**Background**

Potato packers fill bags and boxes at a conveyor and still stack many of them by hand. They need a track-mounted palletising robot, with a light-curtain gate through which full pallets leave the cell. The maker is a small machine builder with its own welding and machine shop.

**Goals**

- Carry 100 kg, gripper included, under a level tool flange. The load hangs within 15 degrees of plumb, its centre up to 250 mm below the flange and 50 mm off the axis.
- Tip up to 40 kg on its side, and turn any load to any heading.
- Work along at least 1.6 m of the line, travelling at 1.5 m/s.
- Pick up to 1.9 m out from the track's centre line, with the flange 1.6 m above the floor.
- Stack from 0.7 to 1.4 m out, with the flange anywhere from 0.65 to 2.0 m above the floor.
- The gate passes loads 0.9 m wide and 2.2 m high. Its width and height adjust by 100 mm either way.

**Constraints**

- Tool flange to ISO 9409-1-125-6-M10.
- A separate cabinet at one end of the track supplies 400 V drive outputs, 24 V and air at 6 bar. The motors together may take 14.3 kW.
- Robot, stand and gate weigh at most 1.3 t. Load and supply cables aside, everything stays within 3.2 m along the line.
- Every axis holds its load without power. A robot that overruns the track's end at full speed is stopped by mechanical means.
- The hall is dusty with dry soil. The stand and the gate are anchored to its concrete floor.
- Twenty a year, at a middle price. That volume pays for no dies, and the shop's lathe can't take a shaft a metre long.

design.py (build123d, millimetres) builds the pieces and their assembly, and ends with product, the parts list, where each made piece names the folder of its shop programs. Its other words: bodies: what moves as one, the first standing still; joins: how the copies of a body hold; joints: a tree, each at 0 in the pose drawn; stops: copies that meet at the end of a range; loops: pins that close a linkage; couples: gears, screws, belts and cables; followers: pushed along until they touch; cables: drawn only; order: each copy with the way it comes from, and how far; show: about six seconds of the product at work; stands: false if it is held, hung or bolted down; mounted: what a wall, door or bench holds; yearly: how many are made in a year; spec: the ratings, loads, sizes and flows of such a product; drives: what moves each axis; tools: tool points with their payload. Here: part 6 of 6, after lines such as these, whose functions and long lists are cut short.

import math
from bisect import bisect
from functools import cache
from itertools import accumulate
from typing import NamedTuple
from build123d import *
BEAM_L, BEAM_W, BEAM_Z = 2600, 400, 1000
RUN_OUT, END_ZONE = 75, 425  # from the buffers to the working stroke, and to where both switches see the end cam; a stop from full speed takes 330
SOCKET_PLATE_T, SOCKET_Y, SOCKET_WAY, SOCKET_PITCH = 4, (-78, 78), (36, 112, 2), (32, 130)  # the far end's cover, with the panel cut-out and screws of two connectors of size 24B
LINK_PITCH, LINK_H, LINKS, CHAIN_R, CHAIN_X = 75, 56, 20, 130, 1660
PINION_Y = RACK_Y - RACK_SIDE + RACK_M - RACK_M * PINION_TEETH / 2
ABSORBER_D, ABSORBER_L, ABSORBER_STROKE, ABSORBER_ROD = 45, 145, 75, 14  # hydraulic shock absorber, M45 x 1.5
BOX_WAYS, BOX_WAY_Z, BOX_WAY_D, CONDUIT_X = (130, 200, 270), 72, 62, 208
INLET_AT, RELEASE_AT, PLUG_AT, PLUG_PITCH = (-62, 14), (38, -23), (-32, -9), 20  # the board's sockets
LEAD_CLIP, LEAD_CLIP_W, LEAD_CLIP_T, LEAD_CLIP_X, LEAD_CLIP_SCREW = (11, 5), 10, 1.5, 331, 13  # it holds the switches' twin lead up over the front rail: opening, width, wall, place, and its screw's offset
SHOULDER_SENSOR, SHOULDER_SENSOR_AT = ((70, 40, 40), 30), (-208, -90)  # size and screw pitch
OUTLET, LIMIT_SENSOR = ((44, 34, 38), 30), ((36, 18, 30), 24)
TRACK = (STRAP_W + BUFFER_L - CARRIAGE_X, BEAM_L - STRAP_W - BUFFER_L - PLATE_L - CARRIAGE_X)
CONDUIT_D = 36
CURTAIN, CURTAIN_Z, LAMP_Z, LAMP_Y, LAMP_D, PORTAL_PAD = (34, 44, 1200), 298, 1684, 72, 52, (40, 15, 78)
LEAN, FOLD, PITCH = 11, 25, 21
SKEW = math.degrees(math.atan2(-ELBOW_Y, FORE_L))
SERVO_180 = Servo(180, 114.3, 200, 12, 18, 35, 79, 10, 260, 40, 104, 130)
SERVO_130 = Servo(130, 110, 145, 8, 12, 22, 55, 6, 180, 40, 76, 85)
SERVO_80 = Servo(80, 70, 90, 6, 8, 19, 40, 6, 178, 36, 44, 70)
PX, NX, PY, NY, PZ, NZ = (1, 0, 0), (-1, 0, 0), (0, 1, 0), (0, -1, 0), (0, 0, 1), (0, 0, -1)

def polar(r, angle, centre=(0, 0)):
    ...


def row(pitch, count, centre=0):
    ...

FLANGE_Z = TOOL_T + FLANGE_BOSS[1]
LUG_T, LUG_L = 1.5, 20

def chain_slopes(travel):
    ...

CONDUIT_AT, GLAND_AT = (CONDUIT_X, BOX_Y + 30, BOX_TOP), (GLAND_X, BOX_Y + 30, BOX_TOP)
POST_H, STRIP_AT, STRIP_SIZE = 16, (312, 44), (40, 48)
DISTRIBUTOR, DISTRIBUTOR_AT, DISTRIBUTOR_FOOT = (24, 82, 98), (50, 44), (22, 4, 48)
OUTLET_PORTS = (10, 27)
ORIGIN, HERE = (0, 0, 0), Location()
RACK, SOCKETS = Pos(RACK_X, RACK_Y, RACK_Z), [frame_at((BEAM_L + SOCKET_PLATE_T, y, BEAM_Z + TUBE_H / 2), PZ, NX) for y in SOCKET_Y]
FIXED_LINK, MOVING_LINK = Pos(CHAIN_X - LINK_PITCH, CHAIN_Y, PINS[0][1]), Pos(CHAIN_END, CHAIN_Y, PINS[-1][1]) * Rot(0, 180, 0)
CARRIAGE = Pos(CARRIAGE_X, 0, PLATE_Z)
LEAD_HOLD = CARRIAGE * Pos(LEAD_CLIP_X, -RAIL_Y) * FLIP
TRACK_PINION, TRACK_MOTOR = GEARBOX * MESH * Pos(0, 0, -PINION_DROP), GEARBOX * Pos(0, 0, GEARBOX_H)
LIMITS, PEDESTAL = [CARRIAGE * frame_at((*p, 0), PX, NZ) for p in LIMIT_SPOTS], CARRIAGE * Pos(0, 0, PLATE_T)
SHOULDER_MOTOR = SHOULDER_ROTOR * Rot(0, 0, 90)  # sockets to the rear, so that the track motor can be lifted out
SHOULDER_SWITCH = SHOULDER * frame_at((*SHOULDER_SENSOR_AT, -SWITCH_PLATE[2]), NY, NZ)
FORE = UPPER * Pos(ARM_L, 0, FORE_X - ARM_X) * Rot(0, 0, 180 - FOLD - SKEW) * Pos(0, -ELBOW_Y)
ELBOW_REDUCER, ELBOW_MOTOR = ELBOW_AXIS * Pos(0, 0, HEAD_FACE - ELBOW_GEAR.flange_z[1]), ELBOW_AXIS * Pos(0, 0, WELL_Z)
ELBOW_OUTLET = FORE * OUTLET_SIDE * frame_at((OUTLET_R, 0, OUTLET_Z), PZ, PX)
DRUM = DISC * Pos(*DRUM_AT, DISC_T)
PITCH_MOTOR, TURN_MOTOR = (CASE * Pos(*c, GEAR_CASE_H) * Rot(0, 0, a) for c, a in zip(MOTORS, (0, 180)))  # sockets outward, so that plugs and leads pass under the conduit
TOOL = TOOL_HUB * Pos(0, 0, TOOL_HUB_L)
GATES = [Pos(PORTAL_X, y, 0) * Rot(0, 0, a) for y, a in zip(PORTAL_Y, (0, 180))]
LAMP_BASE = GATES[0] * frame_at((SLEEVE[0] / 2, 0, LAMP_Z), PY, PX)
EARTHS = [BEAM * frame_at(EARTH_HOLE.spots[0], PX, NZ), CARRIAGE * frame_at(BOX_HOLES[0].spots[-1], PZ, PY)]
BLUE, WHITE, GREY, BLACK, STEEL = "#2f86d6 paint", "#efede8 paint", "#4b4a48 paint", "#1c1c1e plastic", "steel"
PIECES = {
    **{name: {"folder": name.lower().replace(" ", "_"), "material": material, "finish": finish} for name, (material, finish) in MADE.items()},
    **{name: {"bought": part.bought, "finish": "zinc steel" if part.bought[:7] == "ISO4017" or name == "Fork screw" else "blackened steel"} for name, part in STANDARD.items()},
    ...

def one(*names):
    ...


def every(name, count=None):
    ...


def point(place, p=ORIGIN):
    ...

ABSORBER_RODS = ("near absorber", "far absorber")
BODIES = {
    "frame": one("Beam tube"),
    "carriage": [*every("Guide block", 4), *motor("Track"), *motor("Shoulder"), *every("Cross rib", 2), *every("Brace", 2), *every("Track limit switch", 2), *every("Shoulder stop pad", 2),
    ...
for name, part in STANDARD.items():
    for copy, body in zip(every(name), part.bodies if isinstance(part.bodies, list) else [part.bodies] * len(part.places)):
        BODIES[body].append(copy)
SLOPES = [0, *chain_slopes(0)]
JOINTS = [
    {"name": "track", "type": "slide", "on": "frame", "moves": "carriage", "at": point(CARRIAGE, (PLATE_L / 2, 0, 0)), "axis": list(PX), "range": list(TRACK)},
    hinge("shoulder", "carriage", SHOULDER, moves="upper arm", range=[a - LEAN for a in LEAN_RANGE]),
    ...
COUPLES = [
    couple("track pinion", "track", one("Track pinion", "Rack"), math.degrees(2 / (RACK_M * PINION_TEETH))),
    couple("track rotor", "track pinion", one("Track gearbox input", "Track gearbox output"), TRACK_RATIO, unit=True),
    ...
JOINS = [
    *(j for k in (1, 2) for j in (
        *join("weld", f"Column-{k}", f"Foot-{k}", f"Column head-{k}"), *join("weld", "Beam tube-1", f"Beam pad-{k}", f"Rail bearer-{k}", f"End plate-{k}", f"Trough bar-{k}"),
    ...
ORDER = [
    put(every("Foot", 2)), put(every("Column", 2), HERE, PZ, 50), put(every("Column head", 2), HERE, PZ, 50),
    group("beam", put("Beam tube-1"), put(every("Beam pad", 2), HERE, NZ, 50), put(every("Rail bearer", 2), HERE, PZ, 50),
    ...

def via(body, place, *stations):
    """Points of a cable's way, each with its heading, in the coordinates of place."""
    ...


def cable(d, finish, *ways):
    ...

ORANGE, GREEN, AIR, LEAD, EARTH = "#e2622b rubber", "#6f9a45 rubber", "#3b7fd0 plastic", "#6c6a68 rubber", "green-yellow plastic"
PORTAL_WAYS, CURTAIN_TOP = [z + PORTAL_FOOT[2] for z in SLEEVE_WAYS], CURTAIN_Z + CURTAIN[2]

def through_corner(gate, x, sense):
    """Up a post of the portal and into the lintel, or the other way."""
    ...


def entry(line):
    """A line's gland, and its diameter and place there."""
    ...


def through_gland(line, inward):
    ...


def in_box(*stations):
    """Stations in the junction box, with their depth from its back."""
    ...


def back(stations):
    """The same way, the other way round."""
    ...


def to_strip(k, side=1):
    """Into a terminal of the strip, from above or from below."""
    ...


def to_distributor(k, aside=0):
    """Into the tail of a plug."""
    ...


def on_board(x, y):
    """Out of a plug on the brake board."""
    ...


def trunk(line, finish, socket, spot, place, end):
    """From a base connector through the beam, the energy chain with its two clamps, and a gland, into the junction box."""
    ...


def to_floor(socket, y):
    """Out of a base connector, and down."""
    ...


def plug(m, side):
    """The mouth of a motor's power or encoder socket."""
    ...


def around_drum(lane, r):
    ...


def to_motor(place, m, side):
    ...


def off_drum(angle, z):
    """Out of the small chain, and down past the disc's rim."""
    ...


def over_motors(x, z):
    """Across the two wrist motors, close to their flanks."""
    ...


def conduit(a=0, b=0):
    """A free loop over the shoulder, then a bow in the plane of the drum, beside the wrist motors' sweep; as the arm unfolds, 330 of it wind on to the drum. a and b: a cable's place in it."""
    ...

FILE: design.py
SHOULDER_LOOP = (((90, 190, 250), (0.35, 0.75, 0.6)), ((160, 360, 500), (0, 0, 1)), ((90, 190, 730), (-0.35, -0.8, 0.45)))
ELBOW_BOW = (((650, -495, 350), -28), ((880, -520, 348), 15), ((965, -370, 340), 95), ((890, -90, 322), 98))
# Each cable's height in the small chain, and its place in the conduit.
BUNDLE = {45: polar(6.4, 90), 17: polar(6.4, 210), 31: polar(6.4, 330), 27: polar(11, 150), 11: polar(11.5, 17), 19: polar(11.5, 43), 36: polar(11.5, 257), 48: polar(11.5, 283)}


def arm_cable(d, finish, lane, r, start, *ways):
    """From the junction box through the conduit and the small chain."""
    a, b = BUNDLE[lane]
    return cable(d, finish, start, via("carriage", CARRIAGE * Pos(*CONDUIT_AT), ((b, -a, -8), PZ)), conduit(a, b), around_drum(lane, r), *ways)


def from_strip(k):
    return in_box(((STRIP_AT[0], POST_H + 18, STRIP_AT[1] + 12 * (k - 1)), NX))


def from_distributor(k):
    return back(to_distributor(k)) + in_box(((CONDUIT_X - 25, 45, 62), (1, -0.4, 0.5)))


def to_outlet(d, finish, lane, r, start, port):
    return arm_cable(d, finish, lane, r, start, via("forearm", FORE, ((-100, port - 180, 55), (0, -0.2, -1))), via("forearm", ELBOW_OUTLET, ((OUTLET[0][0] / 2 + 6, 0, port), NX)))


AIR_JOINT, IN_FROM_MOTORS = in_box(((BOX_WAYS[1] - 25, 40, BOX_WAY_Z - 14), PX)), in_box(((BOX_WAYS[2] - 45, 48, BOX_WAY_Z - 15), (-1, 0.1, -0.4)))
FRONT_LOOP = (((1575, -60, 1560), (0, -0.6, 1)), ((1635, -150, 1800), (0.3, -0.5, 1)), ((1632, -205, 1815), (-0.2, -0.4, -1)), ((1606, -200, 1705), (-0.3, 0, -1)), ((1572, -200, 1630), (-0.3, 0, -1)),
              ((1553, -200, 1530), NZ), ((1586, -203, 1415), (0.5, 0, -1)), ((1655, -210, 1332), (1, 0, -0.5)), ((1730, -196, 1335), (0.8, 0.6, 0.15)))

# Supply, all from the cabinet through the two base connectors:
#   400 V three-phase drive outputs: shoulder 7 kW (16 A, 45 A peak) on 6 mm2, 70 A contacts and 57 A terminals; elbow 3.8 kW (9 A, 22 A peak), track 2 kW (5 A, 14 A peak), pitch and turn 0.75 kW
#     (2 A, 6 A peak each) on 1.5 mm2, 40 A contacts and 24 A terminals; two orange trunks to the terminal strip, then one orange cable with its brake pair to each motor. Each motor's own servo drive guards it against overload.
#   24 V DC, 5 A, switched by the cabinet's safety relay: grey trunk of twelve cores to the brake board. Each coil (3.4 A for all five) lies between its own high-side switch, which only its drive's
#     brake output turns on, and the earthed 0 V; so a core that chafes to earth blows a fuse and closes the brake. A suppressor across each coil lets it close at once.
#     One more fused core goes to each coil's plus. On it the cabinet reads back the coil's voltage, and opens the safety relay if that differs from the order. On it, too, a hold-to-run button
#     feeds that one brake from a 24 V supply which the safety relay doesn't switch, so that a person can be freed during a stop.
#   5 V from each drive to its absolute encoder: a screened set of cores in the green trunk to the distributor, then one green lead to each motor.
#   24 V DC, 1 A: green trunk to the distributor; the track's two switches on a grey twin lead with one plug, the shoulder's home switch on a black one, and the gripper's valves on a green lead to the outlet at the elbow.
#     The edge of an end cam is the track's zero. Each switch is one channel: over a cam, a carriage that runs toward the buffer faster than its braking ramp allows is stopped through the safety circuit.
#   24 V DC, 1 A: a grey lead over the floor to the light curtain's receiver, and from there through the lintel to its sender and to the muting lamp;
#     it is on the two-channel circuit that, like the stop buttons on cabinet and pendant, stops the drives, closes the brakes and then cuts the power.
#   Earth: a core in each orange cable, and green-yellow wires to the earth screws on the beam and on the pedestal.
#   Air, 6 bar: blue hose through the energy chain to a coupling in the box, then black hose through the conduit to the outlet at the elbow; the gripper brings its own hose from there.
CABLES = [
    trunk("shoulder", ORANGE, 0, (0, -36), (-8, -13), to_strip(0)), trunk("motors", ORANGE, 0, (0, -4), (-8, 1), to_strip(8)),
    trunk("signals", GREEN, 1, (0, -20), (8, 1), in_box(((116, 65, 60), (-0.5, 1, -0.3)), ((DISTRIBUTOR_AT[0], POST_H + DISTRIBUTOR[1] - 10, DISTRIBUTOR_AT[1]), NX))),
    trunk("brakes", LEAD, 0, (0, 32), (7, 14), in_box(((200, 78, 55), (1, 0.1, -0.4))) + back(on_board(INLET_AT[0], INLET_AT[1] - 12))),
    trunk("air", AIR, 1, (0, 32), (-7, 14), AIR_JOINT),
    *(cable(3, LEAD, on_board(PLUG_AT[0] + k * PLUG_PITCH - 2, PLUG_AT[1]), to_strip(k - 5, -1)) for k in range(5)),
    cable(4, EARTH, via("carriage", EARTHS[1], ((LUG_L, 0, 3), PX)), in_box(((105, 14, 97), (1, 0.2, 0)), ((260, 60, 96), PX)), to_strip(17)),
    *(cable(d, finish, to_floor(k, y), via("frame", Pos(BEAM_L, SOCKET_Y[k] + y + 60), ((140, 0, d / 2 + 150), NZ), ((300, 0, d / 2), PX)))
      for d, finish, k, y in ((20, ORANGE, 0, -5), (14, ORANGE, 0, 30), (14, "black rubber", 1, 20))),
    cable(4, EARTH, via("frame", SOCKETS[0], ((-21.5, 45, -18), NX), ((-95, 65, -18), NX)), via("frame", EARTHS[0], ((LUG_L + 22, 0, 12), NX), ((LUG_L, 0, 3), NX))),
    cable(6, LEAD, to_floor(1, -30), via("frame", Pos(BEAM_L, 0), ((70, -220, 150), NZ), ((-200, -420, 3), NX)),
          via("frame", GATES[0], ((400, 270, 3), NX), ((0, 70, PORTAL_WAYS[0]), NY), ((0, 22, PORTAL_WAYS[0]), NY), ((0, 0, PORTAL_WAYS[0] + 24), PZ), ((0, 0, CURTAIN_Z), PZ))),
    cable(5, LEAD, via("frame", GATES[0], ((-8, 0, CURTAIN_TOP), PZ)), through_corner(GATES[0], -8, 1), through_corner(GATES[1], 8, -1), via("frame", GATES[1], ((8, 0, CURTAIN_TOP), NZ))),
    cable(4, LEAD, via("frame", LAMP_BASE, ((LAMP_Y, 0, 14), PZ)),
          via("frame", GATES[0], ((60, LAMP_Y, LAMP_Z - 30), NZ), ((8, 58, PORTAL_WAYS[1] + 14), (-0.7, -0.3, -0.7)), ((0, 36, PORTAL_WAYS[1]), NY), ((0, 22, PORTAL_WAYS[1]), NY), ((6, 6, PORTAL_WAYS[1] - 24), NZ), ((6, 6, CURTAIN_TOP), NZ))),
    *(cable(entry(line)[1], finish, back(start), through_gland(line, False), via("carriage", CARRIAGE, ((BOX_WAYS[2] + 2 - side * 6, 106, 102), PZ),
            ((BOX_WAYS[2] - 50, 102, 165 - side * 6), (-1, -0.5, 0.4)), ((BOX_WAYS[2] - 98, PINION_Y + side * 22 + 10, 230), PZ)),
            via("carriage", TRACK_MOTOR, (plug(SERVO_130, side), PX))) for line, finish, side, start in (("track motor", ORANGE, -1, to_strip(13)), ("track encoder", GREEN, 1, IN_FROM_MOTORS + to_distributor(0)))),
    *(cable(entry(line)[1], finish, back(start), through_gland(line, False), via("carriage", CARRIAGE, *rise, ((250, 140, 300), (0.3, 0.3, 1))),
            via("carriage", SHOULDER_MOTOR, ((-175, side * 30 + 60, plug(SERVO_180, side)[2]), (0, -1, 0)), (plug(SERVO_180, side), PX)))
      for line, finish, side, start, rise in (("shoulder motor", ORANGE, 1, to_strip(2), (((BOX_WAYS[2] - 48, 95, 95), (-0.9, 0, 0.4)), ((BOX_WAYS[2] - 80, 104, 145), (0, 0.3, 1)))),
                                              ("shoulder encoder", GREEN, -1, IN_FROM_MOTORS + to_distributor(1), (((BOX_WAYS[2] + 8, 118, 110), PZ),)))),
    *(cable(entry(line)[1], LEAD, back(to_distributor(2, aside)), through_gland(line, False), via("carriage", Pos(aside, 0, 0.8 * aside), *FRONT_LOOP),
            via("carriage", LEAD_HOLD, *(((aside, -y, LEAD_CLIP[1] / 2), NY) for y in row(LEAD_CLIP_W, 2))),
            via("carriage", place, ((70, far, LIMIT_SENSOR[0][2] / 2), NX), ((LIMIT_SENSOR[0][0] / 2 + 6, 0, LIMIT_SENSOR[0][2] / 2), NX)))
      for line, place, aside, far in zip(("first switch", "second switch"), LIMITS, (-3, 3), (20, 2))),
    cable(6, "black rubber", via("carriage", SHOULDER_SWITCH, ((SHOULDER_SENSOR[0][0] / 2 + 6, 0, SHOULDER_SENSOR[0][2] / 2), PX)),
          via("carriage", HERE, ((1406, 205, 1630), PY), ((1450, 245, 1622), PX), ((1560, 222, 1560), (1, 0, -1))),
          via("carriage", CARRIAGE * Pos(*GLAND_AT), ((0, 0, 24), NZ), ((0, 0, -8), NZ), ((-21, 3, -28), (-1, 0.2, 0))), to_distributor(3)),
    cable(CONDUIT_D, "#1c1c1e rubber", conduit()),
    arm_cable(11, ORANGE, 45, 129, from_strip(0), via("forearm", DRUM, ((-152, -60, 92), (0, 1, 0.25))), to_motor(ELBOW_MOTOR, SERVO_130, -1)),
    arm_cable(11, ORANGE, 17, 129, from_strip(1), off_drum(-134, -7), via("forearm", FORE, ((-305, -165, 20), NX)), to_motor(TURN_MOTOR, SERVO_80, 1)),
    arm_cable(11, ORANGE, 31, 129, from_strip(2), off_drum(-136, -8), over_motors(-250, 68), to_motor(PITCH_MOTOR, SERVO_80, 1)),
    arm_cable(5, GREEN, 48, 118, from_distributor(4), via("forearm", DRUM, ((-108, -58, 100), (-0.6, 0.8, 0.3)), ((-140, -10, 108), (0.2, 1, 0))), to_motor(ELBOW_MOTOR, SERVO_130, 1)),
    arm_cable(5, GREEN, 19, 118, from_distributor(5), off_drum(-130, -10), via("forearm", FORE, ((-300, -150, 40), NX)), to_motor(TURN_MOTOR, SERVO_80, -1)),
    arm_cable(5, GREEN, 36, 118, from_distributor(6), off_drum(-131, -6), over_motors(-265, 65), to_motor(PITCH_MOTOR, SERVO_80, -1)),
    to_outlet(5, GREEN, 11, 118, from_distributor(7), OUTLET_PORTS[0]), to_outlet(8, BLACK, 27, 119, AIR_JOINT, OUTLET_PORTS[1]),
]

# One cycle: travel, lean of the upper arm, angle between the links, turn of the tool, seconds. The disc is kept level.
SHOW_STEP, FREE_LINKS = 25, (8, LINKS)
PICK = TRACK[1] - RUN_OUT
CYCLE = ((0, LEAN, FOLD, 0, 0), (PICK, 48, 66, 0, 1.3), (PICK, 22, 68, 0, 0.7), (-560, 38, 105, 180, 1.8), (-560, 58, 100, 180, 0.6), (-560, 30, 85, 180, 0.6), (0, LEAN, FOLD, 0, 1.4))


def show():
    moves = []
    for a, b in zip(CYCLE, CYCLE[1:]):
        steps = max(6, math.ceil(abs(b[0] - a[0]) / SHOW_STEP))
        clock = [b[4] * math.acos(1 - 2 * k / steps) / math.pi for k in range(steps + 1)]
        for k in range(1, steps + 1):
            f = k / steps
            travel, lean, fold, turn = (u + (v - u) * f for u, v in zip(a[:4], b))
            slopes = [0, *chain_slopes(travel)]
            links = {f"link {i + 1}": slopes[i + 1] - slopes[i] - SLOPES[i + 1] + SLOPES[i] for i in range(LINKS) if i + 1 not in FREE_LINKS}
            pose = {"track": travel, "shoulder": lean - LEAN, "elbow": FOLD - fold, "wrist pitch": fold + SKEW - lean - PITCH, "tool turn": turn, **links}
            moves.append({"move": {name: round(v, 3) for name, v in pose.items()}, "seconds": round(clock[k] - clock[k - 1], 3), "steady": True})
    return moves


def drive(joint, axis, rated, peak, speed, **more):
    return {"joint": joint, "by": one(f"{axis} stator", f"{axis} rotor"), "rated": rated, "peak": peak, "speed": speed, "brake": True, **more}


product = {
    "name": "Track-mounted palletising robot arm",
    "yearly": 20,
    "pieces": PIECES,
    "bodies": BODIES,
    "joins": JOINS,
    "joints": JOINTS,
    "couples": COUPLES,
    "loops": [{"between": [f"link {LINKS}", "carriage"], "at": point(MOVING_LINK), "axis": list(PY)}],
    "stops": [*({"joint": "track", "at": end, "between": [f"Track buffer-{k}", f"Striker plate-{k}"]} for k, end in enumerate(TRACK, 1)),
              *({"joint": name, "at": end, "between": [f"Shock absorber rod-{k}", f"Shock absorber body-{k}"]} for k, name in enumerate(ABSORBER_RODS, 1) for end in (-ABSORBER_STROKE, 0))],
    # Past the working stroke a shock absorber meets its anvil, well before the buffer meets its striker.
    "followers": [{"joint": name, "between": [f"Shock absorber rod-{k}", f"Stop anvil-{k}"], "toward": 1} for k, name in enumerate(ABSORBER_RODS, 1)],
    "drives": [drive("track", "Track", 1200, 3000, 1500), drive("shoulder", "Shoulder", 3900, 7000, 85), drive("elbow", "Elbow", 1600, 2800, 110),
               drive("wrist pitch", "Pitch", 200, 400, 150), drive("tool turn", "Turn", 110, 200, 250, **{"with": "wrist pitch"})],
    # As on any palletiser, the rated load hangs under a level disc: within 15 degrees of plumb, its centre up to 250 below the flange and 50 off the axis. Tilted further, the wrist is rated at 40 kg.
    "tools": [{"on": "Tool disc-1", "at": point(TOOL, (0, 0, FLANGE_Z)), "payload_kg": 100}],
    "cables": CABLES,
    "order": ORDER,
    "show": show(),
    "stands": False,
    "mounted": [*every("Foot", 2), *every("Portal foot", 2)],  # the floor anchors, M20 and M12, belong to the site and aren't drawn
    # The mass is an estimate: 1,025 kg for robot, beam and columns, and 45 kg for the portal.
    "spec": {"grams": 1070000, "volts": 400, "watts": 14300},
}
